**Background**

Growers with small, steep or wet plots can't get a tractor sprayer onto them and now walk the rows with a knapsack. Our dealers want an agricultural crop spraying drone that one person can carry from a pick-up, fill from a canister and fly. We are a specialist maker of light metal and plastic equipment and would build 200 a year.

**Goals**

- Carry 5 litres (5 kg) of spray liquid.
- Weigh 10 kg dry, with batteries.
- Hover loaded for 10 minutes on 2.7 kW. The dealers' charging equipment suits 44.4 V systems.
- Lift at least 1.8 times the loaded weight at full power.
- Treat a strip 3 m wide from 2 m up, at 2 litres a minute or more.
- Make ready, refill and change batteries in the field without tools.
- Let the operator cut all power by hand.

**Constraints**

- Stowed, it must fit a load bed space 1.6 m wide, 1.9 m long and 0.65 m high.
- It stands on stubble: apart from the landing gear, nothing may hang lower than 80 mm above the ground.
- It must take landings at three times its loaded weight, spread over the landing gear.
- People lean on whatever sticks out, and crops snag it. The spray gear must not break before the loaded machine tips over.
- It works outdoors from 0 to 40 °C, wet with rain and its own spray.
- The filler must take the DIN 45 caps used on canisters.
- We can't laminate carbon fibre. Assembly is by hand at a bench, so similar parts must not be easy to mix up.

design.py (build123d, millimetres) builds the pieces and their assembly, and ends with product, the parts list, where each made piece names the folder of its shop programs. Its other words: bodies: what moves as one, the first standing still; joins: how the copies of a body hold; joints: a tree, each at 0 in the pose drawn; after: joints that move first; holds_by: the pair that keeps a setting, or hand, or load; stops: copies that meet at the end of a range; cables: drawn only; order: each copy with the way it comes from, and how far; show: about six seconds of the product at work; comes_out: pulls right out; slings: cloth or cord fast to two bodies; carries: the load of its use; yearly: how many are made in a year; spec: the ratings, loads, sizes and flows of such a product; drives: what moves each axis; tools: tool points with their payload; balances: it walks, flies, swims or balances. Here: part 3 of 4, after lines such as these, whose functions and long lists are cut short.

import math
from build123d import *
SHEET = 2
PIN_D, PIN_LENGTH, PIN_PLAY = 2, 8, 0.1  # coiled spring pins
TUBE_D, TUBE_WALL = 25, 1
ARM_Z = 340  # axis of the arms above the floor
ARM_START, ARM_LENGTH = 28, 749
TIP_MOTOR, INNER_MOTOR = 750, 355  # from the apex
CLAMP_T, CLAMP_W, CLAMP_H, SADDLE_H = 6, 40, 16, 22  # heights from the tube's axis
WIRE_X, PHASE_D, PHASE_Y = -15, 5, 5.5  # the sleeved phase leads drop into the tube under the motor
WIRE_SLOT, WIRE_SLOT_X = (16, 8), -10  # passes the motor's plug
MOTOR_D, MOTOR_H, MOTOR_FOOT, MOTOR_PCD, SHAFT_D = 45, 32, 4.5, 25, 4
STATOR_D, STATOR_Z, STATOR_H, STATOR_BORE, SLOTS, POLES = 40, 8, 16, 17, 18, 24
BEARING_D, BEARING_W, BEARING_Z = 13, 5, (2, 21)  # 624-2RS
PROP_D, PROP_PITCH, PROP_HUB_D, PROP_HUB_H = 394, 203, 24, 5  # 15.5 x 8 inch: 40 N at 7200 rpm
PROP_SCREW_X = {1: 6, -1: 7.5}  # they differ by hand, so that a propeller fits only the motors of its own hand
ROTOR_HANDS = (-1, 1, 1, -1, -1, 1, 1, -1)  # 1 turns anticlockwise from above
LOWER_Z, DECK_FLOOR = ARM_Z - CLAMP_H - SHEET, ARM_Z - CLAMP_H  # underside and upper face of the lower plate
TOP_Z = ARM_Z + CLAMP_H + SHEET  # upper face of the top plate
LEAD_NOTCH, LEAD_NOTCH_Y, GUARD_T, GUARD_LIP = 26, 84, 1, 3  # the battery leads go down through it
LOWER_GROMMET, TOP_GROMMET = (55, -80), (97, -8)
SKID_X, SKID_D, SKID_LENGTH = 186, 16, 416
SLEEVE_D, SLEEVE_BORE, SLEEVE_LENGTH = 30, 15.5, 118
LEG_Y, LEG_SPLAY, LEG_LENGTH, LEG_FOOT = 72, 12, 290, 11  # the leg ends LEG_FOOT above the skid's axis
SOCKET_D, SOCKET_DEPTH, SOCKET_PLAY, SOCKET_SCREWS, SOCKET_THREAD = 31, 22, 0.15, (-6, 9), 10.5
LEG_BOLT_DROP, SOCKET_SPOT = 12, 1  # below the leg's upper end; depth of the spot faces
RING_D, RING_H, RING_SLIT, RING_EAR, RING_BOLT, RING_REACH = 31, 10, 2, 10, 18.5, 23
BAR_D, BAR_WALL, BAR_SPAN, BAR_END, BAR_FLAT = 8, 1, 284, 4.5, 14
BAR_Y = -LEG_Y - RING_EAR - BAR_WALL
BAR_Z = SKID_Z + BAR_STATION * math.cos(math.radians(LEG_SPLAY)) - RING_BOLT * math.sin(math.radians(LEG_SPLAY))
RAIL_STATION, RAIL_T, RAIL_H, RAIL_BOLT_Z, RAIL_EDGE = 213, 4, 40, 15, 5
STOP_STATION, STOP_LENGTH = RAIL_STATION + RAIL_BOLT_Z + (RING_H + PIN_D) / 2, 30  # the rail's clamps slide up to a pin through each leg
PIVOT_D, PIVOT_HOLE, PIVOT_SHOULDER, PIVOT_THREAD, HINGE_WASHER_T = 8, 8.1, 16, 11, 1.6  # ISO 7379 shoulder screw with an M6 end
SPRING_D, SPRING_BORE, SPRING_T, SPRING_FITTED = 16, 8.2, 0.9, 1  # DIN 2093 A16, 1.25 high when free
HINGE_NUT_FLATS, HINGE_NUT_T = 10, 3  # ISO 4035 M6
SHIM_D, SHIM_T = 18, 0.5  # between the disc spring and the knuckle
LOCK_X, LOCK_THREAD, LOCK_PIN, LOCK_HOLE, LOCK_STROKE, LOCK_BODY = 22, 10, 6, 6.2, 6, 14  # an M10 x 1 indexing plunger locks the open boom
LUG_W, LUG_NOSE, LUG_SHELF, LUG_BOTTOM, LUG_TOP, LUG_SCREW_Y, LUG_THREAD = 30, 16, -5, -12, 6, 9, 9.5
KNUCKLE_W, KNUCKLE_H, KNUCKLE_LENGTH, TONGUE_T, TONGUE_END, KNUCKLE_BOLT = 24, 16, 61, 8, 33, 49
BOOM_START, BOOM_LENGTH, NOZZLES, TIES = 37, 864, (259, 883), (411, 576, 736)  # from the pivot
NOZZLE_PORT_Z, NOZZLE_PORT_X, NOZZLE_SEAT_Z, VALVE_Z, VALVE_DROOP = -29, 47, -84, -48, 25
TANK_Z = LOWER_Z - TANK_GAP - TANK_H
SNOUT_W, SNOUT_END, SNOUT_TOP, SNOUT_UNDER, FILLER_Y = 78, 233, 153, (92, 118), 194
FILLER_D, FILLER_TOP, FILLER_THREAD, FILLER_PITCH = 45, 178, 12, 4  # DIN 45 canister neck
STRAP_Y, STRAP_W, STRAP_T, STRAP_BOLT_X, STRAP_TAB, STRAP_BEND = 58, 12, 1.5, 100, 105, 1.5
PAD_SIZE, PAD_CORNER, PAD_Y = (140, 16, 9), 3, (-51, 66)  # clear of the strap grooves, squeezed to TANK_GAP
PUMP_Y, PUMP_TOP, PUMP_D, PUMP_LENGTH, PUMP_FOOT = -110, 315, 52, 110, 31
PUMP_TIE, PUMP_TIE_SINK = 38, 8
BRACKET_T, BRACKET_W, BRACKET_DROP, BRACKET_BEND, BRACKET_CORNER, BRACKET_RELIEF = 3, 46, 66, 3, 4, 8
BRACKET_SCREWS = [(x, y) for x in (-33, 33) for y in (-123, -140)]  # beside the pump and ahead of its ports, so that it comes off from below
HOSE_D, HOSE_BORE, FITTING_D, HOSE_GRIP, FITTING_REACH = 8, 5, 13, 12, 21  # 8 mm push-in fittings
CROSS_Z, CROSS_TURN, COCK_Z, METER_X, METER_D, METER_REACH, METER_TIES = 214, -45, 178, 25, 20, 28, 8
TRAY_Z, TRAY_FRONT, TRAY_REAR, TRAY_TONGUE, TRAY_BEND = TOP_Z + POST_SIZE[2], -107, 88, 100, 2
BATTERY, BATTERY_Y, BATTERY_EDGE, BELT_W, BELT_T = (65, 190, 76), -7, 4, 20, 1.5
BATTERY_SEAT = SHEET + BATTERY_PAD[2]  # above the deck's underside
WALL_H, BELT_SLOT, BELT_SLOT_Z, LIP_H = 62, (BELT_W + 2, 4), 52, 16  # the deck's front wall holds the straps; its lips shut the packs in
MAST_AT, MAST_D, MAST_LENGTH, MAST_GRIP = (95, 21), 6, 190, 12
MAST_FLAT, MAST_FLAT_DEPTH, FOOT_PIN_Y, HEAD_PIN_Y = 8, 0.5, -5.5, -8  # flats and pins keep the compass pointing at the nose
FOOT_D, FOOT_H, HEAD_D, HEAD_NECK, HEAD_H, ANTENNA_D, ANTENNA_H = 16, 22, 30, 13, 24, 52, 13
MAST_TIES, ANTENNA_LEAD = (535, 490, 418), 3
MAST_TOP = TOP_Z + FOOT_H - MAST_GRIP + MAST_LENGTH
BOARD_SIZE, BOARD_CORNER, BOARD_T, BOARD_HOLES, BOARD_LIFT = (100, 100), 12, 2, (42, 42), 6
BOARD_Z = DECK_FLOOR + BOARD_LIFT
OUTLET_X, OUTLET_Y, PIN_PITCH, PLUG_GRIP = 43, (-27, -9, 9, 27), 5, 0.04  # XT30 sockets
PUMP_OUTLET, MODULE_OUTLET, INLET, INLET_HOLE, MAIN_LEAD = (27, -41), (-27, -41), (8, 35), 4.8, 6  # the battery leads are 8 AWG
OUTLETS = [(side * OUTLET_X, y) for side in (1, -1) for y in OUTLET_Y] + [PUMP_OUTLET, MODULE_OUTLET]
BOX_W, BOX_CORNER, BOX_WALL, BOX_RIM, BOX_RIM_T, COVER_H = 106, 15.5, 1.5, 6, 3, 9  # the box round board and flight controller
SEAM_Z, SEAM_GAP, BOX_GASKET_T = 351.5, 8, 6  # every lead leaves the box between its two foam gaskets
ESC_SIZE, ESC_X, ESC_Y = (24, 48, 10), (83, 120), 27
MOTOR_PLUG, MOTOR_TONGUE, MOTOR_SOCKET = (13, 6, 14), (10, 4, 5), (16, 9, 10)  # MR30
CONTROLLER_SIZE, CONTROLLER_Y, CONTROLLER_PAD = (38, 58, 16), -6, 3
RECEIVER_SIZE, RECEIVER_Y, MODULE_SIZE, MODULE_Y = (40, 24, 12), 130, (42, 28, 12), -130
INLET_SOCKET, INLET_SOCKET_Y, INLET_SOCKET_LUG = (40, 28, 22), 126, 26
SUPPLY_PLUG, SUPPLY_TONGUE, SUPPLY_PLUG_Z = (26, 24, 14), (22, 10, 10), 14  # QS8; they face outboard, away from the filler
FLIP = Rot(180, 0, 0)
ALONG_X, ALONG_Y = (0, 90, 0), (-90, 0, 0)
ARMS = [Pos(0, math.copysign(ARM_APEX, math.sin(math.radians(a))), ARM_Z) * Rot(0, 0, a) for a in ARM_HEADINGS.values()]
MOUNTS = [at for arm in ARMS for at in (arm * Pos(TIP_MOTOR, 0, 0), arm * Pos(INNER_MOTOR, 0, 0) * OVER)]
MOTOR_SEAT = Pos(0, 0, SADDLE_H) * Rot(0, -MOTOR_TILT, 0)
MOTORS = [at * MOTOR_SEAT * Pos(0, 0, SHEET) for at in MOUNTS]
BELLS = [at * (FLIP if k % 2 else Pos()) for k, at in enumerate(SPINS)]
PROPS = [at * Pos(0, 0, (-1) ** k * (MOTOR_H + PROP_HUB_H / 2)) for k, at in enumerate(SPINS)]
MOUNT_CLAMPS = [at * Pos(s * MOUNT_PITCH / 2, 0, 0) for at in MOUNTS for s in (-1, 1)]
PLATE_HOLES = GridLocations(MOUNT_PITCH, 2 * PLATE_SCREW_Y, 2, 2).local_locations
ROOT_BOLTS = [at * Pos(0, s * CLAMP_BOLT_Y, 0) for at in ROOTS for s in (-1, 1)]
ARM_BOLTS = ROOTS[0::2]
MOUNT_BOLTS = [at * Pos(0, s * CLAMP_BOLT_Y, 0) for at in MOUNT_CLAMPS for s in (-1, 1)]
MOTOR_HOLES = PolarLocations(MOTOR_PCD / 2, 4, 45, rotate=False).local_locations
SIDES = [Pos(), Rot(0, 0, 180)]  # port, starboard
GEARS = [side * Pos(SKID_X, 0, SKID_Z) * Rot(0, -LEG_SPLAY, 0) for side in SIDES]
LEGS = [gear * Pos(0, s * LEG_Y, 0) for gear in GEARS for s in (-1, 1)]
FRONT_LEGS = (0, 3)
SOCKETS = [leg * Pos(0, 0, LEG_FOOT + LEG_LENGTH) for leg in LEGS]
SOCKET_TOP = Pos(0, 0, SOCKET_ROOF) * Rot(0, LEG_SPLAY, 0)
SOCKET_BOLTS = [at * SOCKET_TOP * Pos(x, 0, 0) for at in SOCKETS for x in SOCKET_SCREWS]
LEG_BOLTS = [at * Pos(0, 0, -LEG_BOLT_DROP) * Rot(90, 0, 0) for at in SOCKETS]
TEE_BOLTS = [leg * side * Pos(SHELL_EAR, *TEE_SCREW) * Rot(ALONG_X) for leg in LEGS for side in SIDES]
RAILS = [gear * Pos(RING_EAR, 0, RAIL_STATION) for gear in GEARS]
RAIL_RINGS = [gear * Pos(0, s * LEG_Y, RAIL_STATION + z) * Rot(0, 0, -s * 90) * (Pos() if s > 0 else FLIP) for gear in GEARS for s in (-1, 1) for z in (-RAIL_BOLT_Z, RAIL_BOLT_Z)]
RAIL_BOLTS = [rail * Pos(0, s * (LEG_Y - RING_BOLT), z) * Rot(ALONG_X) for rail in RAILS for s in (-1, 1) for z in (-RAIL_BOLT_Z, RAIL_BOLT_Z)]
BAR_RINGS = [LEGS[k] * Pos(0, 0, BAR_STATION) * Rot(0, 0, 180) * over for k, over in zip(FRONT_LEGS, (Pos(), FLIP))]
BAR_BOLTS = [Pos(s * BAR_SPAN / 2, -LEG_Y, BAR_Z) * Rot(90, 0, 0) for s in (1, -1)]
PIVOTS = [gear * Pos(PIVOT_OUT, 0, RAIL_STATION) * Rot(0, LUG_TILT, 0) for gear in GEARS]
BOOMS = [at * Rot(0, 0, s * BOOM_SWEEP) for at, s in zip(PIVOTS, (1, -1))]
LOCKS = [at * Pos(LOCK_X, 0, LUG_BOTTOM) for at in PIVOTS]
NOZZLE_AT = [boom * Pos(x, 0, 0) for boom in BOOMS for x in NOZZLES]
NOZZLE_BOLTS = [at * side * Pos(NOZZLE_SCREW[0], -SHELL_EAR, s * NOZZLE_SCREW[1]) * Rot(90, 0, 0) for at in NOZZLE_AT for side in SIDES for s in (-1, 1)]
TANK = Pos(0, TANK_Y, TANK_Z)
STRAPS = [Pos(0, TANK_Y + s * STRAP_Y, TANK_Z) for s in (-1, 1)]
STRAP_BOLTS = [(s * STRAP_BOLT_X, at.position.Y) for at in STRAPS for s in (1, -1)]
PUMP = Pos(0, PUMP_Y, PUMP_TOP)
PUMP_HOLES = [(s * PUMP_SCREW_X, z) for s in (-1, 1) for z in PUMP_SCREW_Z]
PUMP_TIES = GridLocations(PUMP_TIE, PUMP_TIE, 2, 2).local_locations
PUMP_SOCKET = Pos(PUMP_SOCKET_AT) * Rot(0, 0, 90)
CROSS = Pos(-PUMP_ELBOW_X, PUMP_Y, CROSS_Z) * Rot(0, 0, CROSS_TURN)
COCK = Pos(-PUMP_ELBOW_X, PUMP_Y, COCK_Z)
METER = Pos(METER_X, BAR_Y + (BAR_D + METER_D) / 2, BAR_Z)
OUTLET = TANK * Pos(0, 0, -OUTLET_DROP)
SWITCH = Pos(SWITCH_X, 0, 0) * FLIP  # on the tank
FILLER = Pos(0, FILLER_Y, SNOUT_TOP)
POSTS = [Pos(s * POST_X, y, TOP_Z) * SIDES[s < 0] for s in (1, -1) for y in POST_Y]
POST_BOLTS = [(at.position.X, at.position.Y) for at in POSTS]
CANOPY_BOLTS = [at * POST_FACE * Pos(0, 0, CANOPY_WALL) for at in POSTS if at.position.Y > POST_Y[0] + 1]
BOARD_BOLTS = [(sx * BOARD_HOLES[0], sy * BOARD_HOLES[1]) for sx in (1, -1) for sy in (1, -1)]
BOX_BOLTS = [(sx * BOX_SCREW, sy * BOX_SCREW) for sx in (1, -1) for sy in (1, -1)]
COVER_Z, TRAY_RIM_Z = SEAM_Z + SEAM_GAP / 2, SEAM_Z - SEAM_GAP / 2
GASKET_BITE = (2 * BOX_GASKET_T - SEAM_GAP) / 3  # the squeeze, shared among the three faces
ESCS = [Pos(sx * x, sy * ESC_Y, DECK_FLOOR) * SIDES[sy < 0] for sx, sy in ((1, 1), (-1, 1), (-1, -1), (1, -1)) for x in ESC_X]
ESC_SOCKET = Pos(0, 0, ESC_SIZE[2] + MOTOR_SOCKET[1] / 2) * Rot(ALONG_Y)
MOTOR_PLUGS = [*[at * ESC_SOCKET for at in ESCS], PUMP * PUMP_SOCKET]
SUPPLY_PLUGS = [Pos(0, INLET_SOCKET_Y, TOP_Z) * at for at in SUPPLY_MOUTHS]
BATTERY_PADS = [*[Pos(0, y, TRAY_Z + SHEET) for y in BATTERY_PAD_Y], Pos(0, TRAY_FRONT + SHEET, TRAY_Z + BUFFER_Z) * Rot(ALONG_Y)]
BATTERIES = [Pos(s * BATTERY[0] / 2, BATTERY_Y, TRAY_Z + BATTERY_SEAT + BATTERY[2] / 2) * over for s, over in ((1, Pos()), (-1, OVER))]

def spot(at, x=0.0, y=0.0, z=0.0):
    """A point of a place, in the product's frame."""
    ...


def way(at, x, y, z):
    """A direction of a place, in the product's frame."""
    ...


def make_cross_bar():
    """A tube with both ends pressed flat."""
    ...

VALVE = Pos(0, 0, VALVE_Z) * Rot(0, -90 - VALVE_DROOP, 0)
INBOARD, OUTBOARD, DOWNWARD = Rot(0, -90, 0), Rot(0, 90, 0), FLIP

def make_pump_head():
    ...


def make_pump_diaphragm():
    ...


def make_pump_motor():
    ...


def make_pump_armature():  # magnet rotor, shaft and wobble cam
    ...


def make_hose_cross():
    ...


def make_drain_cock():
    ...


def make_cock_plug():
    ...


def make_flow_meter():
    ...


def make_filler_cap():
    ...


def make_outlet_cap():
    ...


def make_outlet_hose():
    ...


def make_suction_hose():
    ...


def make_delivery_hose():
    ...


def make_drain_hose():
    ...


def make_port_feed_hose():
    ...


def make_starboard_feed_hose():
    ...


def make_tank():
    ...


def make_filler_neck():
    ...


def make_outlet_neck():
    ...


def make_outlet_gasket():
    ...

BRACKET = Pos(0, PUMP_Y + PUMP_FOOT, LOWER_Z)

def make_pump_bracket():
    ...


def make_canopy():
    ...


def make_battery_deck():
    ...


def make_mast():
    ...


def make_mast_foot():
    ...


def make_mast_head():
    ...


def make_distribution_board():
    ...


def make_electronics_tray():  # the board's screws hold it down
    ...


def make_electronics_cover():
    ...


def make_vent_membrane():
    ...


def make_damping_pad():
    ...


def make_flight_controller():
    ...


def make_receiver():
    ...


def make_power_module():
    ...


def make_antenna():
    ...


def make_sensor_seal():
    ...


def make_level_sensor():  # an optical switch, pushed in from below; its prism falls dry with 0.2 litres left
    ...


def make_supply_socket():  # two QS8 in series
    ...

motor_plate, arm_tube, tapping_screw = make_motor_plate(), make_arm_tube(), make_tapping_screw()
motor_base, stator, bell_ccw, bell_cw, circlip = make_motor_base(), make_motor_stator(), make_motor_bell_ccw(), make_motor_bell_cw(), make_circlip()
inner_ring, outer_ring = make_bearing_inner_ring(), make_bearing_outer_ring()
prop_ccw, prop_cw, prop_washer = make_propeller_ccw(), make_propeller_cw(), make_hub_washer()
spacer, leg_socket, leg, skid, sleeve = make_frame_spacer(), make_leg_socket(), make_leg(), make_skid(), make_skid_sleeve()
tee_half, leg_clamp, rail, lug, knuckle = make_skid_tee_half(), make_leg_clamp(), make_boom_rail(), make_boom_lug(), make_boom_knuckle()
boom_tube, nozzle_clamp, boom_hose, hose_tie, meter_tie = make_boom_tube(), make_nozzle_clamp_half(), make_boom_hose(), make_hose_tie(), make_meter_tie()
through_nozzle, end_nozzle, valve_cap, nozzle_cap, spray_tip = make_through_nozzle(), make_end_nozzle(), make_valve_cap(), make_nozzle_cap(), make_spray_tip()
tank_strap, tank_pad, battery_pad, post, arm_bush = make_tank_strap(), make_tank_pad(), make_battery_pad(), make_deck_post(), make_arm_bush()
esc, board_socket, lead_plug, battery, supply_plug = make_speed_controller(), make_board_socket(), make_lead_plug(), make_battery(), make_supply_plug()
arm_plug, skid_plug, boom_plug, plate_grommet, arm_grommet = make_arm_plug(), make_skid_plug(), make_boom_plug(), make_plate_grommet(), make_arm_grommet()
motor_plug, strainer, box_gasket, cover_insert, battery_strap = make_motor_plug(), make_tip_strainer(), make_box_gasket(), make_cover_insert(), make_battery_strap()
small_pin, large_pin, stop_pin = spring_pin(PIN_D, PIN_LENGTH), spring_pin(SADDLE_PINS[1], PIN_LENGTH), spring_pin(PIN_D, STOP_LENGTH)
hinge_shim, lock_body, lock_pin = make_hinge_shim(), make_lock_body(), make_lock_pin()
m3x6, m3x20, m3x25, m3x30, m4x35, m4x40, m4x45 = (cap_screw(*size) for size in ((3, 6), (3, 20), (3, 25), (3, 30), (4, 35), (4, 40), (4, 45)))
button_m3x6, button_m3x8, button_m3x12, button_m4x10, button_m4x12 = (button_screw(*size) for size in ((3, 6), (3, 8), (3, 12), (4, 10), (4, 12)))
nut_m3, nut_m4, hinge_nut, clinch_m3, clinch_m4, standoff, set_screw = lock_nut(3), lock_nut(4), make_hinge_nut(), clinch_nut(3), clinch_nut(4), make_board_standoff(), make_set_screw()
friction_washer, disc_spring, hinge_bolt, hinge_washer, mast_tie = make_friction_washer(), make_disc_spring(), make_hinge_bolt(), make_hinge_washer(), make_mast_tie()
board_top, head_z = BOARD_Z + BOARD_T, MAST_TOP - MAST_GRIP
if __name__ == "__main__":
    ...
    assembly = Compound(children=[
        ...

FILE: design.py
        *[at * Pos(0, 0, TUBE_D / 2 - TUBE_WALL) * small_pin for at in MOUNT_CLAMPS[0::2]],  # Low saddle pin
        *[at * Pos(0, 0, TUBE_D / 2 - TUBE_WALL) * large_pin for at in MOUNT_CLAMPS[1::2]],  # High saddle pin
        *[at * Pos(0, 0, CLAMP_H + SHEET) * m4x40 for at in ARM_BOLTS],  # Arm bolt with thread lock
        *[at * FLIP * Pos(0, 0, CLAMP_H + SHEET) * clinch_m4 for at in ARM_BOLTS],  # Arm nut
        *[at * MOTOR_SEAT * motor_plate for at in MOUNTS],  # Motor plate
        *[at * FLIP * Pos(0, 0, CLAMP_H) * m3x25 for at in MOUNT_BOLTS],  # Clamp screw with thread lock
        *[at * Pos(0, 0, CLAMP_H + SHEET) * m3x25 for at in ROOT_BOLTS],  # Clamp screw with thread lock
        *[at * hole * button_m3x8 for at in MOTORS for hole in PLATE_HOLES],  # Saddle screw with thread lock
        *[at * FLIP * Pos(0, 0, CLAMP_H + SHEET) * button_m3x8 for at in ROOT_BOLTS],  # Saddle screw with thread lock

        *[at * motor_base for at in MOTORS],  # Motor base
        *[at * Pos(0, 0, STATOR_Z) * stator for at in MOTORS],  # Motor stator
        *[at * bell_ccw for at, hand in zip(BELLS, ROTOR_HANDS) if hand > 0],  # Motor bell CCW
        *[at * bell_cw for at, hand in zip(BELLS, ROTOR_HANDS) if hand < 0],  # Motor bell CW
        *[at * Pos(0, 0, z) * outer_ring for at in MOTORS for z in BEARING_Z],  # Motor bearing outer ring
        *[at * Pos(0, 0, z) * inner_ring for at in BELLS for z in BEARING_Z],  # Motor bearing inner ring
        *[at * Pos(0, 0, BEARING_Z[0] - 0.6) * circlip for at in BELLS],  # Motor circlip
        *[at * hole * FLIP * Pos(0, 0, SHEET) * m3x6 for at in MOTORS for hole in MOTOR_HOLES],  # Motor screw with thread lock
        *[at * prop_ccw for at, hand in zip(PROPS, ROTOR_HANDS) if hand > 0],  # Propeller CCW
        *[at * prop_cw for at, hand in zip(PROPS, ROTOR_HANDS) if hand < 0],  # Propeller CW
        *[at * Pos(0, 0, MOTOR_H + PROP_HUB_H) * Rot(0, 0, 90 if hand < 0 else 0) * prop_washer for at, hand in zip(BELLS, ROTOR_HANDS)],  # Hub washer
        *[at * Pos(s * PROP_SCREW_X[hand], 0, MOTOR_H + PROP_HUB_H + SHEET) * button_m3x12 for at, hand in zip(BELLS, ROTOR_HANDS) for s in (-1, 1)],  # Hub screw with thread lock

        *[at * leg_socket for at in SOCKETS],  # Leg socket
        *[at * Pos(0, 0, TOP_Z - LOWER_Z) * m4x45 for at in SOCKET_BOLTS],  # Socket screw with thread lock
        *[at * Pos(0, 0, LEG_FOOT) * leg for at in LEGS],  # Leg
        *[at * Pos(0, 0, SOCKET_D / 2 - SOCKET_SPOT) * m4x35 for at in LEG_BOLTS],  # Leg bolt
        *[at * FLIP * Pos(0, 0, SOCKET_D / 2 - SOCKET_SPOT) * nut_m4 for at in LEG_BOLTS],  # Leg nut
        *[at * Pos(0, -STOP_LENGTH / 2, STOP_STATION) * Rot(ALONG_Y) * stop_pin for at in LEGS],  # Stop pin
        *[at * side * tee_half for at in LEGS for side in SIDES],  # Skid tee half
        *[at * tapping_screw for at in TEE_BOLTS],  # Tee screw
        *[gear * Rot(ALONG_Y) * Pos(0, 0, -SKID_LENGTH / 2) * skid for gear in GEARS],  # Skid
        *[gear * side * Rot(ALONG_Y) * Pos(0, 0, SKID_LENGTH / 2 - SLEEVE_LENGTH) * sleeve for gear in GEARS for side in SIDES],  # Skid sleeve
        *[gear * side * Rot(ALONG_Y) * Pos(0, 0, SKID_LENGTH / 2) * skid_plug for gear in GEARS for side in SIDES],  # Skid plug
        *[at * leg_clamp for at in RAIL_RINGS + BAR_RINGS],  # Leg clamp
        Pos(0, BAR_Y, BAR_Z) * make_cross_bar(),  # Cross bar-1
        *[at * Pos(0, 0, RAIL_T) * m3x20 for at in RAIL_BOLTS],  # Pinch screw with thread lock
        *[at * Pos(0, 0, RING_EAR + 2 * BAR_WALL) * m3x20 for at in BAR_BOLTS],  # Pinch screw with thread lock

        *[at * Plane.YZ.location * rail for at in RAILS],  # Boom rail
        *[at * lug for at in PIVOTS],  # Boom lug
        *[at * Pos(0, s * LUG_SCREW_Y, 0) * INBOARD * button_m4x12 for at in RAILS for s in (-1, 1)],  # Lug screw with thread lock
        *[at * Pos(0, 0, LUG_SHELF) * friction_washer for at in PIVOTS],  # Friction washer
        *[at * Pos(0, 0, TONGUE_T / 2) * hinge_shim for at in PIVOTS],  # Hinge shim
        *[at * Pos(0, 0, TONGUE_T / 2 + SHIM_T) * disc_spring for at in PIVOTS],  # Disc spring
        *[at * Pos(0, 0, TONGUE_T / 2 + SHIM_T + SPRING_FITTED) * hinge_bolt for at in PIVOTS],  # Hinge bolt
        *[at * Pos(0, 0, LUG_BOTTOM) * FLIP * hinge_washer for at in PIVOTS],  # Hinge washer
        *[at * Pos(0, 0, LUG_BOTTOM - HINGE_WASHER_T - n * HINGE_NUT_T) * FLIP * hinge_nut for at in PIVOTS for n in range(2)],  # Hinge nut
        *[at * lock_body for at in LOCKS],  # Lock body
        *[at * lock_pin for at in LOCKS],  # Lock pin
        BOOMS[0] * knuckle,  # Boom knuckle-1
        BOOMS[1] * FLIP * knuckle,  # Boom knuckle-2
        *[at * Pos(BOOM_START, 0, 0) * boom_tube for at in BOOMS],  # Boom tube
        *[at * Pos(BOOM_START + BOOM_LENGTH, 0, 0) * OUTBOARD * boom_plug for at in BOOMS],  # Boom plug
        *[at * Pos(KNUCKLE_BOLT, KNUCKLE_W / 2, 0) * Rot(ALONG_Y) * m3x30 for at in BOOMS],  # Knuckle bolt
        *[at * Pos(KNUCKLE_BOLT, -KNUCKLE_W / 2, 0) * Rot(ALONG_Y) * FLIP * nut_m3 for at in BOOMS],  # Knuckle nut
        *[at * side * nozzle_clamp for at in NOZZLE_AT for side in SIDES],  # Nozzle clamp half
        *[at * tapping_screw for at in NOZZLE_BOLTS],  # Nozzle screw
        *[at * through_nozzle for at in NOZZLE_AT[0::2]],  # Through nozzle
        *[at * end_nozzle for at in NOZZLE_AT[1::2]],  # End nozzle
        *[at * VALVE * valve_cap for at in NOZZLE_AT],  # Check valve cap
        *[at * Pos(0, 0, NOZZLE_SEAT_Z) * nozzle_cap for at in NOZZLE_AT],  # Nozzle cap
        *[at * Pos(0, 0, NOZZLE_SEAT_Z) * spray_tip for at in NOZZLE_AT],  # Spray tip
        *[at * Pos(0, 0, NOZZLE_SEAT_Z) * strainer for at in NOZZLE_AT],  # Tip strainer
        *[at * boom_hose for at in BOOMS],  # Boom hose
        *[at * Pos(x, 0, 0) * hose_tie for at in BOOMS for x in TIES],  # Hose tie

        TANK * make_tank(),  # Tank-1
        TANK * FILLER * make_filler_neck(),  # Filler neck-1
        TANK * Pos(0, FILLER_Y, FILLER_TOP) * make_filler_cap(),  # Filler cap-1
        TANK * FLIP * make_outlet_neck(),  # Outlet neck-1
        OUTLET * make_outlet_gasket(),  # Outlet gasket-1
        OUTLET * make_outlet_cap(),  # Outlet cap-1
        TANK * SWITCH * make_sensor_seal(),  # Sensor seal-1
        TANK * SWITCH * make_level_sensor(),  # Level sensor-1
        *[at * tank_strap for at in STRAPS],  # Tank strap
        *[Pos(0, y, LOWER_Z - PAD_SIZE[2]) * tank_pad for y in PAD_Y],  # Tank pad
        *[Pos(*at, LOWER_Z - STRAP_T) * FLIP * button_m3x6 for at in STRAP_BOLTS],  # Strap screw with thread lock
        *[Pos(*at, DECK_FLOOR) * clinch_m3 for at in STRAP_BOLTS + BRACKET_SCREWS],  # Clinch nut
        *[Pos(s * INLET_SOCKET_LUG, INLET_SOCKET_Y, TOP_Z - SHEET) * FLIP * clinch_m3 for s in (1, -1)],  # Clinch nut
        BRACKET * make_pump_bracket(),  # Pump bracket-1

        *[Pos(*at, LOWER_Z - BRACKET_T) * FLIP * button_m3x8 for at in BRACKET_SCREWS],  # Bracket screw with thread lock
        PUMP * make_pump_motor(),  # Pump motor-1
        PUMP * make_pump_armature(),  # Pump armature-1
        PUMP * make_pump_diaphragm(),  # Pump diaphragm-1
        PUMP * make_pump_head(),  # Pump head-1
        *[PUMP * at * Pos(0, 0, -PUMP_TIE_SINK) * m3x25 for at in PUMP_TIES],  # Pump head screw
        *[PUMP * Pos(x, PUMP_FOOT + BRACKET_T, z) * Rot(ALONG_Y) * button_m4x10 for x, z in PUMP_HOLES],  # Pump screw with thread lock
        METER * make_flow_meter(),  # Flow meter-1
        *[METER * Pos(s * METER_TIES, 0, 0) * Rot(-90, 0, 0) * meter_tie for s in (-1, 1)],  # Meter tie
        CROSS * make_hose_cross(),  # Hose cross-1
        COCK * make_drain_cock(),  # Drain cock-1
        COCK * make_cock_plug(),  # Cock plug-1
        Pos() * make_outlet_hose(),  # Outlet hose-1
        Pos() * make_suction_hose(),  # Suction hose-1
        CROSS * Pos(0, 0, FITTING_REACH - HOSE_GRIP) * make_delivery_hose(),  # Delivery hose-1
        Pos() * make_drain_hose(),  # Drain hose-1
        Pos() * make_port_feed_hose(),  # Port feed hose-1
        Pos() * make_starboard_feed_hose(),  # Starboard feed hose-1

        *[Pos(*at, LOWER_Z) * standoff for at in BOARD_BOLTS],  # Board standoff
        Pos(0, 0, DECK_FLOOR) * make_electronics_tray(),  # Electronics tray-1
        *[Pos(*at, COVER_Z) * cover_insert for at in BOX_BOLTS],  # Cover insert
        *[Pos(0, 0, z) * box_gasket for z in (TRAY_RIM_Z - GASKET_BITE, COVER_Z + GASKET_BITE - BOX_GASKET_T)],  # Box gasket
        Pos(0, 0, COVER_Z) * make_electronics_cover(),  # Electronics cover-1
        Pos(0, 0, COVER_Z + COVER_H) * make_vent_membrane(),  # Vent membrane-1
        *[Pos(*at, COVER_Z + BOX_RIM_T) * button_m3x8 for at in BOX_BOLTS],  # Cover screw
        Pos(0, 0, BOARD_Z) * make_distribution_board(),  # Distribution board-1
        *[Pos(*at, board_top) * button_m3x8 for at in BOARD_BOLTS],  # Board screw with thread lock
        *[Pos(*at, board_top) * board_socket for at in OUTLETS],  # Board socket
        *[Pos(*at, board_top + 4) * lead_plug for at in OUTLETS],  # Lead plug
        Pos(0, CONTROLLER_Y, board_top) * make_damping_pad(),  # Damping pad-1
        Pos(0, CONTROLLER_Y, board_top + CONTROLLER_PAD) * make_flight_controller(),  # Flight controller-1
        *[at * esc for at in ESCS],  # Speed controller
        *[at * motor_plug for at in MOTOR_PLUGS],  # Motor plug
        Pos(0, RECEIVER_Y, DECK_FLOOR) * make_receiver(),  # Receiver-1
        Pos(0, MODULE_Y, DECK_FLOOR) * make_power_module(),  # Power module-1
        Pos(0, INLET_SOCKET_Y, TOP_Z) * make_supply_socket(),  # Supply socket-1
        *[Pos(s * INLET_SOCKET_LUG, INLET_SOCKET_Y, TOP_Z + 3) * button_m3x8 for s in (1, -1)],  # Supply socket screw with thread lock
        *[at * supply_plug for at in SUPPLY_PLUGS],  # Supply plug

        *[at * post for at in POSTS],  # Deck post
        *[Pos(*at, TOP_Z - SHEET) * FLIP * button_m3x8 for at in POST_BOLTS],  # Post screw with thread lock
        *[Pos(*at, TRAY_Z + SHEET) * button_m3x8 for at in POST_BOLTS],  # Post screw with thread lock
        Pos(0, 0, TRAY_Z) * make_battery_deck(),  # Battery deck-1
        *[at * battery_pad for at in BATTERY_PADS],  # Battery pad
        *[at * battery for at in BATTERIES],  # Battery
        *[Pos(at.position.X, 0, TRAY_Z) * battery_strap for at in BATTERIES],  # Battery strap
        Pos(0, 0, TOP_Z) * make_canopy(),  # Canopy-1
        *[at * button_m3x8 for at in CANOPY_BOLTS],  # Canopy screw with nylon patch
        Pos(*MAST_AT, TOP_Z) * make_mast_foot(),  # Mast foot-1
        Pos(*MAST_AT, TOP_Z - SHEET) * FLIP * button_m4x10,  # Mast screw with thread lock-1
        Pos(*MAST_AT, MAST_TOP - MAST_LENGTH) * make_mast(),  # Mast-1
        Pos(*MAST_AT, head_z) * make_mast_head(),  # Mast head-1
        *[Pos(*MAST_AT, z) * OUTBOARD * Pos(0, 0, MAST_D / 2 - MAST_FLAT_DEPTH + 4) * set_screw for z in (TOP_Z + FOOT_H - MAST_GRIP / 2, head_z + MAST_GRIP / 2)],  # Mast set screw with thread lock
        *[Pos(*MAST_AT) * Pos(0, y, z) * small_pin for y, z in ((FOOT_PIN_Y, TOP_Z - SHEET), (HEAD_PIN_Y, head_z + HEAD_H + SHEET - PIN_LENGTH))],  # Mast pin
        Pos(*MAST_AT, head_z + HEAD_H) * make_antenna(),  # Antenna-1
        *[Pos(*MAST_AT, z) * Rot(ALONG_Y) * Rot(0, 0, 90) * mast_tie for z in MAST_TIES],  # Mast tie
    ])


# ---------------------------------------------------------------- wiring
def cable(d, colour, *points):
    """A lead on the frame. A point is a place, or a place and the lead's heading there."""
    places = [Vector(p[0]) if len(tuple(p)) == 2 else Vector(p) for p in points]
    through = []
    for k, (given, p) in enumerate(zip(points, places)):
        before, after = places[max(k - 1, 0)], places[min(k + 1, len(places) - 1)]
        heading = Vector(given[1]) if len(tuple(given)) == 2 else sum(((b - a).normalized() for a, b in ((before, p), (p, after)) if (b - a).length), Vector())
        through.append(["frame", [round(v, 2) for v in p], [round(v, 3) for v in heading.normalized()]])
    return {"d": d, "finish": f"{colour} rubber", "through": through}


RISE, FALL, AFT, FORE, PORT, STARBOARD = (0, 0, 1), (0, 0, -1), (0, 1, 0), (0, -1, 0), (1, 0, 0), (-1, 0, 0)
PLUG_TOP, ESC_TOP, PORT_Z = BOARD_Z + BOARD_T + 14, DECK_FLOOR + ESC_SIZE[2], BOARD_Z + BOARD_T + CONTROLLER_PAD + 8
FRONT_PORTS, REAR_PORTS = (CONTROLLER_Y + s * (CONTROLLER_SIZE[1] / 2 + 3) for s in (-1, 1))
POLES_OF = (("red", -PIN_PITCH / 2), ("black", PIN_PITCH / 2))
SEAM_IN, SEAM_OUT = BOX_W / 2 - BOX_WALL, BOX_W / 2 - BOX_WALL + BOX_RIM + 1


def seam(heading, lane):
    """Out of the box between its gaskets, lane to the side of its middle."""
    hx, hy, _ = heading
    return [((hx * reach or lane, hy * reach or lane, SEAM_Z), heading) for reach in (SEAM_IN, SEAM_OUT)]


def rotor_leads(k):
    """Three sleeved phases from the motor through the arm to a plug on its controller; supply and signal from the box to there."""
    mount, arm, inner, esc = MOUNTS[k], ARMS[k // 2], k % 2, ESCS[k ^ 1]
    x, y, _ = esc.position
    sx, sy, bend = math.copysign(1, x), math.copysign(1, y), 3 * PHASE_D
    down, inward, out, side = way(mount, 0, 0, -1), way(arm, -1, 0, 0), (sx, 0, 0), sx * sy * (-PHASE_Y if inner else PHASE_Y)
    exit_at, plug, drop = spot(arm, ARM_START - 2, side), spot(esc * ESC_SOCKET, z=MOTOR_PLUG[2]), WIRE_SLOT_X + (WIRE_SLOT[1] - WIRE_SLOT[0]) / 2
    hub = exit_at + way(arm, 0, -sx * sy, 0) * bend
    lane = hub.Y - sy * bend
    run = [(spot(arm, INNER_MOTOR + 60, side, -2), inward), (spot(arm, INNER_MOTOR - 60, side, -2), inward)] * (not inner)
    leads = [cable(PHASE_D, "black", (spot(MOTORS[k], WIRE_X, 0, STATOR_Z - 2), way(MOTORS[k], 0, 0, -1)), (spot(mount, drop, 0, 9), down), (spot(mount, drop, 0, 9 - bend) + inward * bend, inward), *run,
                   (spot(arm, ARM_START + 60, side), inward), (exit_at, inward), (hub - Vector(out) * bend, (0, -sy, 0)), ((hub.X, lane, ARM_Z), out), ((x - sx * abs(lane - plug.Y), lane, plug.Z), out), (plug, (0, -sy, 0)))]
    outlet_y, pads_y = sy * OUTLET_Y[2 if inner else 3], y - sy * (ESC_SIZE[1] / 2 - 5)
    past = lambda lane: [((sx * (ESC_X[0] + ESC_SIZE[0] / 2), lane, SEAM_Z), out)] * (not inner)
    for colour, pin in POLES_OF:
        leads.append(cable(2, colour, ((sx * OUTLET_X, outlet_y + pin, PLUG_TOP), RISE), *seam(out, outlet_y + pin), *past(outlet_y + pin), ((x + sx * 2, pads_y + pin, ESC_TOP), FALL)))
    port_y, signal_y = CONTROLLER_Y + sy * (5.5 if inner else 16.5), sy * (2.5 if inner else 18)
    leads.append(cable(1.5, "white", ((sx * (CONTROLLER_SIZE[0] / 2 + 3), port_y, PORT_Z), out), *seam(out, signal_y), *past(signal_y), ((x - sx * 6, pads_y + sy * (-3 if inner else 4), ESC_TOP), FALL)))
    return leads


def downward(lane, dx, dy):
    """Out of the box's front, and down through the lower plate's grommet."""
    x, y = LOWER_GROMMET[0] + dx, LOWER_GROMMET[1] + dy
    return [*seam(FORE, lane), ((lane + 10, -69 + dy, SEAM_Z), (1, -0.2, 0)), ((x, y, DECK_FLOOR + 8), FALL), ((x, y, LOWER_Z - 8), FALL)]


def to_module(lane, x):
    """Out of the box's front, and between the front arms to the power module."""
    return [*seam(FORE, lane), ((x, -92, SEAM_Z - 3), (0, -1, -0.4)), ((x, MODULE_Y + MODULE_SIZE[1] / 2, DECK_FLOOR + 7), FORE)]


def pump_pole(k):
    return spot(PUMP * PUMP_SOCKET, 3.5 * k, 0, MOTOR_PLUG[2]), FALL


def supply_leads():
    leads = []
    for side, pack, plug in zip((1, -1), BATTERIES, SUPPLY_PLUGS):
        for colour, pin in (("red", -6), ("black", 6)):
            start, end = spot(pack, 21 + 0.75 * pin, BATTERY[1] / 2), spot(plug, -side * pin, SUPPLY_PLUG[1])
            leads.append(cable(MAIN_LEAD, colour, (start, AFT), ((side * 72 + side * pin / 2, end.Y, end.Z + 26), FALL), (end, (-side, 0, 0))))
    for colour, x in (("red", INLET[0]), ("black", -INLET[0])):
        leads.append(cable(MAIN_LEAD, colour, ((x, INLET[1], BOARD_Z + BOARD_T), RISE), ((x, BOX_W / 2 + 2, SEAM_Z), AFT), ((x, LEAD_NOTCH_Y + LEAD_NOTCH / 2, TOP_Z + 7), AFT), ((x, INLET_SOCKET_Y - INLET_SOCKET[1] / 2, TOP_Z + 7), AFT)))
    for k, (colour, pin) in enumerate(POLES_OF):
        leads.append(cable(2, colour, ((MODULE_OUTLET[0], MODULE_OUTLET[1] + pin, PLUG_TOP), RISE), *to_module(MODULE_OUTLET[0] + pin, -4 + pin / 2)))
        leads.append(cable(2, colour, ((PUMP_OUTLET[0], PUMP_OUTLET[1] + pin, PLUG_TOP), RISE), *downward(PUMP_OUTLET[0] - pin, -2.5 * k, 2.5 - 2.5 * k), pump_pole(1 - k)))
    return leads


def signal_leads():
    (mast_x, mast_y), (hole_x, hole_y) = MAST_AT, TOP_GROMMET
    tied_y, puck, aerials = mast_y - (MAST_D + ANTENNA_LEAD) / 2, MAST_TOP - MAST_GRIP + HEAD_H, RECEIVER_Y + RECEIVER_SIZE[1] / 2
    front = lambda x: ((x, FRONT_PORTS, PORT_Z), FORE)
    return [
        cable(2, "black", front(-12), *to_module(-12, 2)),
        cable(1.5, "white", ((-4, REAR_PORTS, PORT_Z), AFT), *seam(AFT, 0), ((0, RECEIVER_Y - RECEIVER_SIZE[1] / 2, DECK_FLOOR + 7), AFT)),
        *[cable(1.2, "grey", ((s * 10, aerials, DECK_FLOOR + 8), AFT), ((s * 14, aerials + 7, DECK_FLOOR + 10), (s * 0.8, 1, 0.4)), (s * 46, aerials + 29, DECK_FLOOR + 34)) for s in (1, -1)],
        cable(1.5, "white", front(12), *downward(16, -1.5, -2.5), pump_pole(-1)),
        cable(1.5, "black", front(-4), *downward(0, 1, -2.8), ((32, -77, 170), (-0.3, 0.1, -1)), ((METER_X, METER.position.Y - 5, BAR_Z + 8.7), (0, 0.7, -0.7))),
        cable(1.5, "black", front(4), *downward(8, 2.8, 0), ((50, -76, TANK_Z + 24), FALL), ((46, -48, TANK_Z - 5), AFT), (spot(TANK * SWITCH, 0, 7, 7), AFT)),
        cable(ANTENNA_LEAD, "black", ((12, REAR_PORTS, PORT_Z), AFT), ((23, REAR_PORTS + 5, PORT_Z + 3), (1, 0.1, 0.25)), *seam(PORT, 38), ((hole_x, 12, TOP_Z - 12), FORE), ((hole_x, hole_y, TOP_Z - 2), RISE), ((hole_x, hole_y, TOP_Z + 8), RISE),
              ((mast_x, tied_y, MAST_TIES[2]), RISE), (mast_x - 2, mast_y - 20, sum(MAST_TIES[1:]) / 2), ((mast_x, tied_y, MAST_TIES[1]), RISE), (mast_x + 5, mast_y - 3, sum(MAST_TIES[:2]) / 2),
              ((mast_x, tied_y, MAST_TIES[0]), RISE), (mast_x - 3, mast_y - 11.5, puck - 19), ((mast_x - 8, mast_y - 19, puck), (0, -0.3, 1))),
    ]


# ---------------------------------------------------------------- lists for the product
def copies(name, count, first=1):
    return [f"{name}-{k}" for k in range(first, first + count)]


def share(name, k, each=1):
    """The copies of a piece that belong to the k-th of several like groups."""
    return copies(name, each, k * each + 1)


def put(names, heading=None, travel=0):
    step = {"put": [names] if isinstance(names, str) else list(names)}
    return step | {"from": [round(v, 5) for v in Vector(heading)], "travel": travel} if travel else step


def laid(names, how):
    return put(names) | {"in_place": how}


def handed(name, k):
    """The k-th rotor's copy of a piece that comes in two hands."""
    return f"{name} {'CCW' if ROTOR_HANDS[k] > 0 else 'CW'}-{ROTOR_HANDS[:k + 1].count(ROTOR_HANDS[k])}"


def motor_fixed(k):
    return share("Motor base", k) + share("Motor stator", k) + share("Motor bearing outer ring", k, 2)


def motor_turning(k):
    return [handed("Motor bell", k)] + share("Motor bearing inner ring", k, 2) + share("Motor circlip", k)


def nozzle_parts(k):
    return share("End nozzle" if k % 2 else "Through nozzle", k // 2) + share("Check valve cap", k) + share("Nozzle cap", k) + share("Spray tip", k) + share("Tip strainer", k)


def boom_parts(k):
    each = {"Boom knuckle": 1, "Boom tube": 1, "Boom plug": 1, "Knuckle bolt": 1, "Knuckle nut": 1, "Nozzle clamp half": 4, "Nozzle screw": 8, "Boom hose": 1, "Hose tie": 3}
    return [c for name, n in each.items() for c in share(name, k, n)] + nozzle_parts(2 * k) + nozzle_parts(2 * k + 1)


def mount_steps(k):
    up, axis = way(MOUNTS[k], 0, 0, 1), way(MOTORS[k], 0, 0, 1)
    motor = [put(motor_fixed(k) + motor_turning(k)), put(share("Motor plate", k), -axis, 15), put(share("Motor screw with thread lock", k, 4), -axis, 15)]
    saddles = [step for name in ("Low saddle", "High saddle") for step in ({"group": f"{name} {k + 1}", "steps": [put(share(name, k)), put(share(f"{name} pin", k), -up, 20)]}, put(f"@{name} {k + 1}", up, 30))]
    return [put(share("Arm grommet", k), up, 10), *saddles, put(share("Clamp cap", k, 2), -up, 30), put(share("Clamp screw with thread lock", k, 4), -up, 35),
            {"group": f"motor {k + 1}", "steps": motor}, put(f"@motor {k + 1}", axis, 30), put(share("Saddle screw with thread lock", k, 4), axis, 15)]


def arm_steps(k):
    steps = [put(share("Arm tube", k)), *mount_steps(2 * k), *mount_steps(2 * k + 1), put(share("Arm plug", k), way(ARMS[k], 1, 0, 0), 15), put(share("Arm bush", k), way(ARMS[k], -1, 0, 0), 15)]
    return [{"group": f"arm {k + 1}", "steps": steps}, put(f"@arm {k + 1}", RISE, 70)]


def gear_steps(k):
    gear, legs = GEARS[k], (2 * k, 2 * k + 1)
    along, out, aft = way(gear, 0, 0, 1), way(gear, 1, 0, 0), way(gear, 0, 1, 0)
    rail = [put(share("Boom rail", k)), put(share("Boom lug", k), out, 20), put(share("Lug screw with thread lock", k, 2), -out, 20),
            put(share("Leg clamp", k, 4), -out, 20), put(share("Pinch screw with thread lock", k, 4), out, 25)]
    return [put(share("Leg", k, 2), -along, 40), put(share("Leg bolt", k, 2), -aft, 45), put(share("Leg nut", k, 2), aft, 15),
            put(share("Stop pin", k, 2), aft, 35), {"group": f"rail {k + 1}", "steps": rail}, put(f"@rail {k + 1}", -along, 260), put(f"Leg clamp-{9 + k}", -along, 150),
            put(share("Skid", k), -along, 20), put([f"Skid tee half-{2 * n + 1}" for n in legs], out, 25), put([f"Skid tee half-{2 * n + 2}" for n in legs], -out, 25),
            put(share("Tee screw", k, 4)[0::2], out, 25), put(share("Tee screw", k, 4)[1::2], -out, 25),
            *[put(f"{name}-{2 * k + n + 1}", aft * s, travel) for name, travel in (("Skid sleeve", 125), ("Skid plug", 15)) for n, s in enumerate((1, -1))]]


def boom_steps(k):
    out, aft, up = (way(BOOMS[k], *v) for v in ((1, 0, 0), (0, 1, 0), (0, 0, 1)))
    steps = [put(share("Boom knuckle", k)), put(share("Boom tube", k), out, 35), put(share("Knuckle bolt", k), aft, 40), put(share("Knuckle nut", k), -aft, 12), put(share("Boom plug", k), out, 15)]
    for n in (2 * k, 2 * k + 1):
        steps += [put(f"Nozzle clamp half-{2 * n + 1}", -aft, 20), put(nozzle_parts(n), aft, 25), put(f"Nozzle clamp half-{2 * n + 2}", aft, 20)]
        lower, upper = (share("Nozzle screw", n, 4)[row::2] for row in range(2))
        steps += [put(screw, side, 25) for pair in (upper, lower) for screw, side in zip(pair, (-aft, aft))]  # the lower pair goes last, and is drawn until the nozzle is fast
    steps += [laid(share("Boom hose", k), "threaded"), laid(share("Hose tie", k, 3), "tied")]
    return [put(share("Friction washer", k), up, 15), {"group": f"boom {k + 1}", "steps": steps}, put(f"@boom {k + 1}", up, 20), put(share("Hinge shim", k), up, 12), put(share("Disc spring", k), up, 12), put(share("Hinge bolt", k), up, 35),
            put(share("Hinge washer", k), -up, 15), *[put(nut, -up, 15) for nut in share("Hinge nut", k, 2)], put(share("Lock body", k) + share("Lock pin", k), -up, 20)]


PUMP_PARTS = ["Pump motor-1", "Pump armature-1", "Pump diaphragm-1", "Pump head-1"]
ORDER = [
    put("Lower plate-1"), put([*copies("Board standoff", 4), *copies("Arm nut", 4)], FALL, 15), put(copies("Clinch nut", 8), RISE, 10), put("Plate grommet-1", RISE, 10),
    put(copies("Root saddle", 8), RISE, 20), put(copies("Saddle screw with thread lock", 16, 33), FALL, 15),
    {"group": "tray", "steps": [put("Electronics tray-1"), put(copies("Cover insert", 4), RISE, 10), put("Box gasket-1", RISE, 15)]}, put("@tray", RISE, 20),
    {"group": "board", "steps": [put("Distribution board-1"), put(copies("Board socket", 10), RISE, 15)]}, put("@board", RISE, 50), put(copies("Board screw with thread lock", 4), RISE, 15),
    put("Damping pad-1", RISE, 30), put("Flight controller-1", RISE, 30), put([*copies("Speed controller", 8), "Receiver-1", "Power module-1"], RISE, 50),
    *[step for k in range(4) for step in arm_steps(k)], put(copies("Motor plug", 4), AFT, 10), put(copies("Motor plug", 4, 5), FORE, 10), put(copies("Lead plug", 10), RISE, 15),
    put(copies("Root cap", 8), RISE, 40), put(copies("Frame spacer", 8), RISE, 40),
    {"group": "mast foot", "steps": [put("Mast foot-1"), put("Mast pin-1", FALL, 10)]},
    {"group": "top", "steps": [put("Top plate-1"), put(copies("Clinch nut", 2, 9), FALL, 10), put("Plate grommet-2", RISE, 10), put("Edge guard-1", FORE, 45), put(copies("Deck post", 6), RISE, 30), put("@mast foot", RISE, 30),
                               put([*copies("Post screw with thread lock", 6), "Mast screw with thread lock-1"], FALL, 15)]},
    put("@top", RISE, 40), put(copies("Leg socket", 4), FALL, 20), put(copies("Socket screw with thread lock", 8), RISE, 55),
    put(copies("Arm bolt with thread lock", 4), RISE, 50), put(copies("Clamp screw with thread lock", 16, 33), RISE, 35),
    put("Supply socket-1", RISE, 30), put(copies("Supply socket screw with thread lock", 2), RISE, 20), *gear_steps(0), *gear_steps(1),
    put(copies("Tank pad", 2), FALL, 15),
    {"group": "tank", "steps": [put("Tank-1"), put("Filler neck-1", RISE, 10), put("Outlet neck-1", FALL, 10), put("Outlet gasket-1", FALL, 10), put("Outlet cap-1", FALL, 25),
                                put("Sensor seal-1", FALL, 10), put("Level sensor-1", FALL, 20)]}, put("@tank", FALL, 200),
    put(copies("Tank strap", 2), FALL, 200), put(copies("Strap screw with thread lock", 4), FALL, 15), put("Filler cap-1", RISE, 20),
    put("Cross bar-1", FORE, 30), put(copies("Pinch screw with thread lock", 2, 9), FORE, 25), put("Flow meter-1", FALL, 30), laid(copies("Meter tie", 2), "tied"),
    {"group": "pump", "steps": [put("Pump bracket-1"), {"group": "pump unit", "steps": [put(PUMP_PARTS), put(copies("Pump head screw", 4), RISE, 35)]}, put("@pump unit", FORE, 70),
                                put(copies("Pump screw with thread lock", 4), AFT, 20)]},
    put("@pump", FALL, 30), put(copies("Bracket screw with thread lock", 4), FALL, 15), put("Motor plug-9", RISE, 10),
    *boom_steps(0), *boom_steps(1),
    laid("Outlet hose-1", "threaded"), laid("Suction hose-1", "threaded"), put("Delivery hose-1", FALL, 20), put("Hose cross-1", FALL, 20), put(["Drain cock-1", "Cock plug-1"], FALL, 20),
    *[laid(f"{name} hose-1", "threaded") for name in ("Drain", "Port feed", "Starboard feed")],
    put("Mast-1", RISE, 20), {"group": "mast head", "steps": [put("Mast head-1"), put("Mast pin-2", RISE, 10)]}, put("@mast head", RISE, 20),
    put(copies("Mast set screw with thread lock", 2), PORT, 10), put("Antenna-1", RISE, 15), laid(copies("Mast tie", 3), "tied"),
    {"group": "cover", "steps": [put("Electronics cover-1"), put("Box gasket-2", FALL, 10), put("Vent membrane-1", RISE, 10)]}, put("@cover", RISE, 40), put(copies("Cover screw", 4), RISE, 15),
    {"group": "deck", "steps": [put("Battery deck-1"), put(copies("Battery pad", 2), RISE, 20), put("Battery pad-3", AFT, 30)]}, put("@deck", RISE, 30), put(copies("Post screw with thread lock", 6, 7), RISE, 15),
    put("Canopy-1") | {"path": [[0, 0, 10], [0, -350, 0]]}, *[put(share("Canopy screw with nylon patch", k, 2), way(CANOPY_BOLTS[2 * k], 0, 0, 1), 12) for k in range(2)],
    *[put(names, way(BELLS[k], 0, 0, 1), 20) for k in range(8) for names in (handed("Propeller", k), share("Hub washer", k), share("Hub screw with thread lock", k, 2))],
    *[put(pack) | {"path": [[0, 0, LIP_H - BATTERY_SEAT + 1], [0, 300, 0]]} for pack in copies("Battery", 2)], laid(copies("Battery strap", 2), "tied"),
    put("Supply plug-1", PORT, 15), put("Supply plug-2", STARBOARD, 15),
]

JOINS = [
    *[[f"Clamp cap-{n + 1}", f"Arm tube-{n // 4 + 1}", "clamp"] for n in range(16)],
    *[[half, f"Arm tube-{n // 2 + 1}", "clamp"] for n in range(8) for half in (f"Root cap-{n + 1}", f"Root saddle-{n + 1}", f"Low saddle-{n + 1}", f"High saddle-{n + 1}")],
    *[[f"Arm grommet-{k + 1}", f"Arm tube-{k // 2 + 1}", "snap"] for k in range(8)],
    *[[f"{name} pin-{k}", f"{name}-{k}", "press"] for name in ("Low saddle", "High saddle") for k in range(1, 9)], *[[f"Stop pin-{k}", f"Leg-{k}", "press"] for k in range(1, 5)],
    ["Mast pin-1", "Mast foot-1", "press"], ["Mast pin-2", "Mast head-1", "press"],
    ["Plate grommet-1", "Lower plate-1", "snap"], ["Plate grommet-2", "Top plate-1", "snap"], ["Edge guard-1", "Top plate-1", "glue"],
    *[[f"{plug}-{k + 1}", f"{pipe}-{k // ends + 1}", "press"] for plug, pipe, count, ends in (("Arm plug", "Arm tube", 4, 1), ("Arm bush", "Arm tube", 4, 1), ("Skid plug", "Skid", 4, 2), ("Boom plug", "Boom tube", 2, 1)) for k in range(count)],
    *[[f"Skid sleeve-{k + 1}", f"Skid-{k // 2 + 1}", "press"] for k in range(4)],
    *[[f"Skid tee half-{k + 1}", pipe, "clamp"] for k in range(8) for pipe in (f"Leg-{k // 2 + 1}", f"Skid-{k // 4 + 1}")],
    *[[f"Leg clamp-{k + 1}", f"Leg-{n + 1}", "clamp"] for k, n in enumerate((0, 0, 1, 1, 2, 2, 3, 3, *FRONT_LEGS))],
    *[[f"Nozzle clamp half-{k + 1}", held, "clamp"] for k in range(8) for held in (f"Boom tube-{k // 4 + 1}", nozzle_parts(k // 2)[0])],
    *[[f"Boom tube-{k}", f"Boom knuckle-{k}", "glue"] for k in (1, 2)],
    *[[f"Boom hose-{k // 2 + 1}", nozzle_parts(k)[0], "press"] for k in range(4)],  # every hose is held by a push-in collet and sealed by its O-ring
    *[[f"Hose tie-{k + 1}", f"{held}-{k // 3 + 1}", "tie"] for k in range(6) for held in ("Boom tube", "Boom hose")],
    *[[tie, held, "tie"] for tie in copies("Meter tie", 2) for held in ("Cross bar-1", "Flow meter-1")],
    *[[f"{a}-1", b, "press"] for a, ends in (("Outlet hose", ("Outlet cap-1", "Flow meter-1")), ("Suction hose", ("Flow meter-1", "Pump head-1")), ("Delivery hose", ("Pump head-1", "Hose cross-1")), ("Drain cock", ("Hose cross-1", "Drain hose-1")),
                                             ("Hose cross", ("Port feed hose-1", "Starboard feed hose-1"))) for b in ends],
    *[[nut, plate, "press"] for nut, plate in zip(copies("Clinch nut", 10), 8 * ["Lower plate-1"] + 2 * ["Top plate-1"])],  # nuts and standoffs are clinched into the sheet
    *[[clinched, "Lower plate-1", "press"] for clinched in (*copies("Board standoff", 4), *copies("Arm nut", 4))],
    *[[insert, "Electronics tray-1", "press"] for insert in copies("Cover insert", 4)],
    ["Box gasket-1", "Electronics tray-1", "glue"], ["Box gasket-2", "Electronics cover-1", "glue"], ["Vent membrane-1", "Electronics cover-1", "glue"],
    *[[f"Board socket-{k}", "Distribution board-1", "solder"] for k in range(1, 11)], *[[f"Lead plug-{k}", f"Board socket-{k}", "press"] for k in range(1, 11)],  # plugs hold by their sprung contacts, and pull off by hand
    *[[plug, "Supply socket-1", "press"] for plug in copies("Supply plug", 2)],
    *[[f"Motor plug-{k}", socket, "press"] for k, socket in enumerate((*copies("Speed controller", 8), "Pump motor-1"), 1)],
    *[[taped, "Lower plate-1", "glue"] for taped in (*copies("Speed controller", 8), *copies("Tank pad", 2), "Receiver-1", "Power module-1")],  # pads, boxes and antenna are on double-sided tape, the speed controllers on thermal tape
    *[[pad, "Battery deck-1", "glue"] for pad in copies("Battery pad", 3)],
    ["Damping pad-1", "Distribution board-1", "glue"], ["Flight controller-1", "Damping pad-1", "glue"], ["Antenna-1", "Mast head-1", "glue"],
    ["Filler neck-1", "Tank-1", "weld"], ["Outlet neck-1", "Tank-1", "weld"], ["Sensor seal-1", "Tank-1", "snap"], ["Level sensor-1", "Sensor seal-1", "press"],
    *[[f"Battery strap-{k}", held, "tie"] for k in (1, 2) for held in (f"Battery-{k}", "Battery deck-1")],  # drawn tight and closed by hook and loop
    *[[tie, "Mast-1", "tie"] for tie in copies("Mast tie", 3)],
]


def made(name, material, finish, **more):
    return {name: {"folder": name.lower().replace(" ", "_"), "material": material, "finish": finish, **more}}


def bought(name, what, material=None, finish=None, grams=None, **more):
    return {name: {"bought": what, **{k: v for k, v in (("material", material), ("finish", finish), ("grams", grams)) if v}, **more}}


def thread(d, pitch, start, end, male=False):
    return {"male": male, "d": d, "pitch": pitch, "from": [round(v, 3) for v in start], "to": [round(v, 3) for v in end]}


ALLOY, HARD_ALLOY, SHEET_ALLOY, NYLON, STAINLESS, ACETAL = "aluminium 6061-T6", "aluminium 7075-T6", "aluminium 5052-H32", "PA6-GF30", "stainless steel 304", "acetal (POM)"
BLACK, GREY, BLACK_PAINT = "#1b1c1e anodised", "#55585a anodised", "#1b1c1e paint"
BLACK_PLASTIC, RED_HOSE, GREEN, TANK_COLOUR = "#1c1c1e plastic", "#f0502a plastic", "#0f6b45 plastic", "#e0b084 plastic"
MOTOR = "brushless outrunner motor 4016, 200 rpm/V, 44.4 V, 800 W, sensorless, two sealed 624-2RS bearings, bell silver with hub screws 12 mm apart (CCW) or black with 15 mm (CW)"
PUMP_UNIT = "diaphragm pump 3.5 L/min, 4.8 bar, with 8 mm push-in elbow ports; brushless motor 44.4 V 35 W, IP67, with built-in speed controller (servo pulse input, 3 A current limit, stall cut-off)"
NOZZLE = "spray nozzle 110-015 with 100 mesh tip strainer, diaphragm check valve 0.7 bar and 8 mm push-in ports"
LOCK = "spring-loaded indexing plunger M10 x 1, 6 mm pin, 6 mm stroke"
COCK_UNIT, HOSE = "hand-operated plug cock, 8 mm stem and push-in port", "polyurethane hose 8 x 5"
STANDARD = {
    "ISO4762 M3x6": ["Motor screw with thread lock"], "ISO4762 M3x20": ["Pinch screw with thread lock"], "ISO4762 M3x25": ["Clamp screw with thread lock", "Pump head screw"], "ISO4762 M3x30": ["Knuckle bolt"],
    "ISO4762 M4x35": ["Leg bolt"], "ISO4762 M4x40": ["Arm bolt with thread lock"], "ISO4762 M4x45": ["Socket screw with thread lock"], "TAPPING 2.9x13": ["Tee screw", "Nozzle screw"],
    "ISO7380 M3x6": ["Strap screw with thread lock"], "ISO7380 M3x12": ["Hub screw with thread lock"],
    "ISO7380 M3x8": ["Canopy screw with nylon patch", "Cover screw", *[f"{use} screw with thread lock" for use in ("Saddle", "Bracket", "Board", "Supply socket", "Post")]],
    "ISO7380 M4x10": ["Pump screw with thread lock", "Mast screw with thread lock"], "ISO7380 M4x12": ["Lug screw with thread lock"], "ISO4026 M3x4": ["Mast set screw with thread lock"],  # the lug screws are ordered in strength class 70
    "ISO10511 M3": ["Knuckle nut"], "ISO10511 M4": ["Leg nut"], "ISO4035 M6": ["Hinge nut"], "ISO7089 M6": ["Hinge washer"],
    "CLINCH M3": ["Clinch nut"], "CLINCH M4": ["Arm nut"], "STANDOFF M3x8": ["Board standoff"],
}
PIECES = [
    *[made(name, ALLOY, BLACK) for name in ("Lower plate", "Top plate", "Frame spacer", "Clamp cap", "Root cap", "Low saddle", "High saddle", "Motor plate", "Hub washer", "Leg", "Skid", "Leg clamp")],
    made("Root saddle", ALLOY, GREY),  # tells it from the root cap
    made("Leg socket", ALLOY, BLACK, threads=[thread(4, 0.7, spot(SOCKET_TOP, x), spot(SOCKET_TOP, x, 0, -SOCKET_THREAD)) for x in SOCKET_SCREWS]),
    made("Skid tee half", NYLON, "#5c6060 plastic"), made("Skid sleeve", "foam", "#3a3b3d foam"), made("Cross bar", SHEET_ALLOY, BLACK), made("Boom rail", HARD_ALLOY, GREY),
    *[made(name, HARD_ALLOY, BLACK) for name in ("Arm tube", "Boom tube", "Mast")],
    made("Boom lug", ALLOY, GREY, threads=[thread(LOCK_THREAD, 1, (LOCK_X, 0, LUG_SHELF), (LOCK_X, 0, LUG_BOTTOM))]), made("Boom knuckle", ALLOY, "#1d2a55 anodised"), made("Nozzle clamp half", NYLON, BLACK_PLASTIC),
    made("Tank", "HDPE", TANK_COLOUR),
    made("Tank strap", SHEET_ALLOY, BLACK), made("Tank pad", "foam", "black foam"), made("Pump bracket", SHEET_ALLOY, BLACK), made("Canopy", "ABS", "#eef2f6 plastic"),
    made("Deck post", ALLOY, BLACK), made("Battery deck", SHEET_ALLOY, BLACK), made("Mast foot", ALLOY, BLACK), made("Mast head", ALLOY, "#5a2426 anodised"),
    made("Distribution board", "FR4", "black plastic"), made("Damping pad", "foam", "grey foam"), made("Battery pad", "foam", "black foam"),
    made("Electronics tray", "PA12", BLACK_PLASTIC), made("Electronics cover", "PA12", BLACK_PLASTIC), made("Box gasket", "foam", "black foam"),  # the gaskets are closed-cell EPDM
    bought("Cover insert", "INSERT M3x4"), bought("Vent membrane", "self-adhesive pressure vent 12 mm on polyester backing, IP67", "PET", "white plastic"),
    bought("Motor base", MOTOR, ALLOY, BLACK, 20, threads=[thread(3, 0.5, spot(at), spot(at, z=MOTOR_FOOT)) for at in MOTOR_HOLES]),
    bought("Motor stator", MOTOR, "copper", "copper", 92),
    *[bought(f"Motor bell {name}", MOTOR, ALLOY, colour, 52, threads=[thread(3, 0.5, (s * PROP_SCREW_X[hand], 0, MOTOR_H), (s * PROP_SCREW_X[hand], 0, MOTOR_H - PROP_HUB_H)) for s in (-1, 1)])
      for name, hand, colour in (("CCW", 1, "#a4a8ac paint"), ("CW", -1, "#26272a paint"))],
    bought("Motor bearing outer ring", MOTOR, "bearing steel 100Cr6", "steel", 2.3), bought("Motor bearing inner ring", MOTOR, "bearing steel 100Cr6", "steel", 0.9), bought("Motor circlip", MOTOR, "spring steel", "steel", 0.1),
    *[bought(f"Propeller {name}", f"carbon propeller 15.5 x 8 inch, {name}, hub screws {2 * PROP_SCREW_X[hand]:g} mm apart", "carbon fibre", "#4a4c50 plastic", 28) for name, hand in (("CCW", 1), ("CW", -1))],
    bought("Speed controller", "brushless speed controller 12S 30 A, potted, IP67, with a sealed MR30 socket", ALLOY, "#34363c paint", 28),
    bought("Motor plug", "MR30 three-pole plug 15 A, 30 A peak, with a sealing boot", "PA6", BLACK_PLASTIC, 2),
    bought("Flight controller", "flight controller with inertial unit, barometer, nine servo pulse outputs and spray sensor inputs, 5 V 3 W", ALLOY, "#2a2b2e paint", 55),
    bought("Power module", "power module 18-60 V to 5 V 3 A with voltage sensing, potted, IP67, on flying leads", "ABS", BLACK_PLASTIC, 30), bought("Receiver", "radio receiver 2.4 GHz, 12 channels, two whip aerials, potted, IP67, on a flying lead", "ABS", BLACK_PLASTIC, 14),
    bought("Antenna", "GNSS antenna with compass, 5 V, IP67", "ASA", "#e4e8e4 plastic", 30), bought("Level sensor", "optical level switch 5 V with a 12 mm stem, IP67", "PPSU", "white plastic", 8),
    bought("Sensor seal", "push-in tank seal for a 16 mm hole", "rubber EPDM", "black rubber"), bought("Outlet gasket", "flat gasket 28 x 22 x 2", "rubber EPDM", "black rubber"),
    bought("Battery", "lithium polymer battery 6S 22.2 V 16 Ah 15C with balance lead and pull loop", "PVC", "#2b2428 plastic", 1900),
    bought("Battery strap", "hook-and-loop cinch strap 20 x 650 with buckle", "fabric", "#b02420 plastic", 12, flexible=True),
    bought("Supply socket", "twin QS8 socket, wired in series, 110 A, 180 A peak", "PA6", BLACK_PLASTIC, 44), bought("Supply plug", "QS8-S anti-spark plug 110 A, 180 A peak", "PA6", BLACK_PLASTIC, 18),

    bought("Board socket", "XT30UPB-F socket 15 A, 30 A peak", "brass C360", "#e8b020 plastic", 1), bought("Lead plug", "XT30U-M plug 15 A, 30 A peak", "PA6", "#e8b020 plastic", 1),
    bought("Pump motor", PUMP_UNIT, "steel DC01", BLACK_PAINT, 250, threads=[*[thread(4, 0.7, (x, PUMP_FOOT, z), (x, PUMP_FOOT - 9.5, z)) for x, z in PUMP_HOLES],
                                                                        *[thread(3, 0.5, spot(at, z=-27.5), spot(at, z=-35.5)) for at in PUMP_TIES]]),
    bought("Pump armature", PUMP_UNIT, "steel C45", "steel", 130), bought("Pump diaphragm", PUMP_UNIT, "rubber EPDM", "black rubber", 6), bought("Pump head", PUMP_UNIT, "PP", BLACK_PLASTIC, 76),
    bought("Hose cross", "push-in cross 8 mm", ACETAL, BLACK_PLASTIC, 10),
    bought("Drain cock", COCK_UNIT, "stainless steel 316", "steel", 26), bought("Cock plug", COCK_UNIT, ACETAL, "#6a7480 plastic", 5),
    bought("Flow meter", "pulse flow meter 0.2-6 L/min, 5 V, IP67, 8 mm push-in ports", ACETAL, BLACK_PLASTIC, 18),
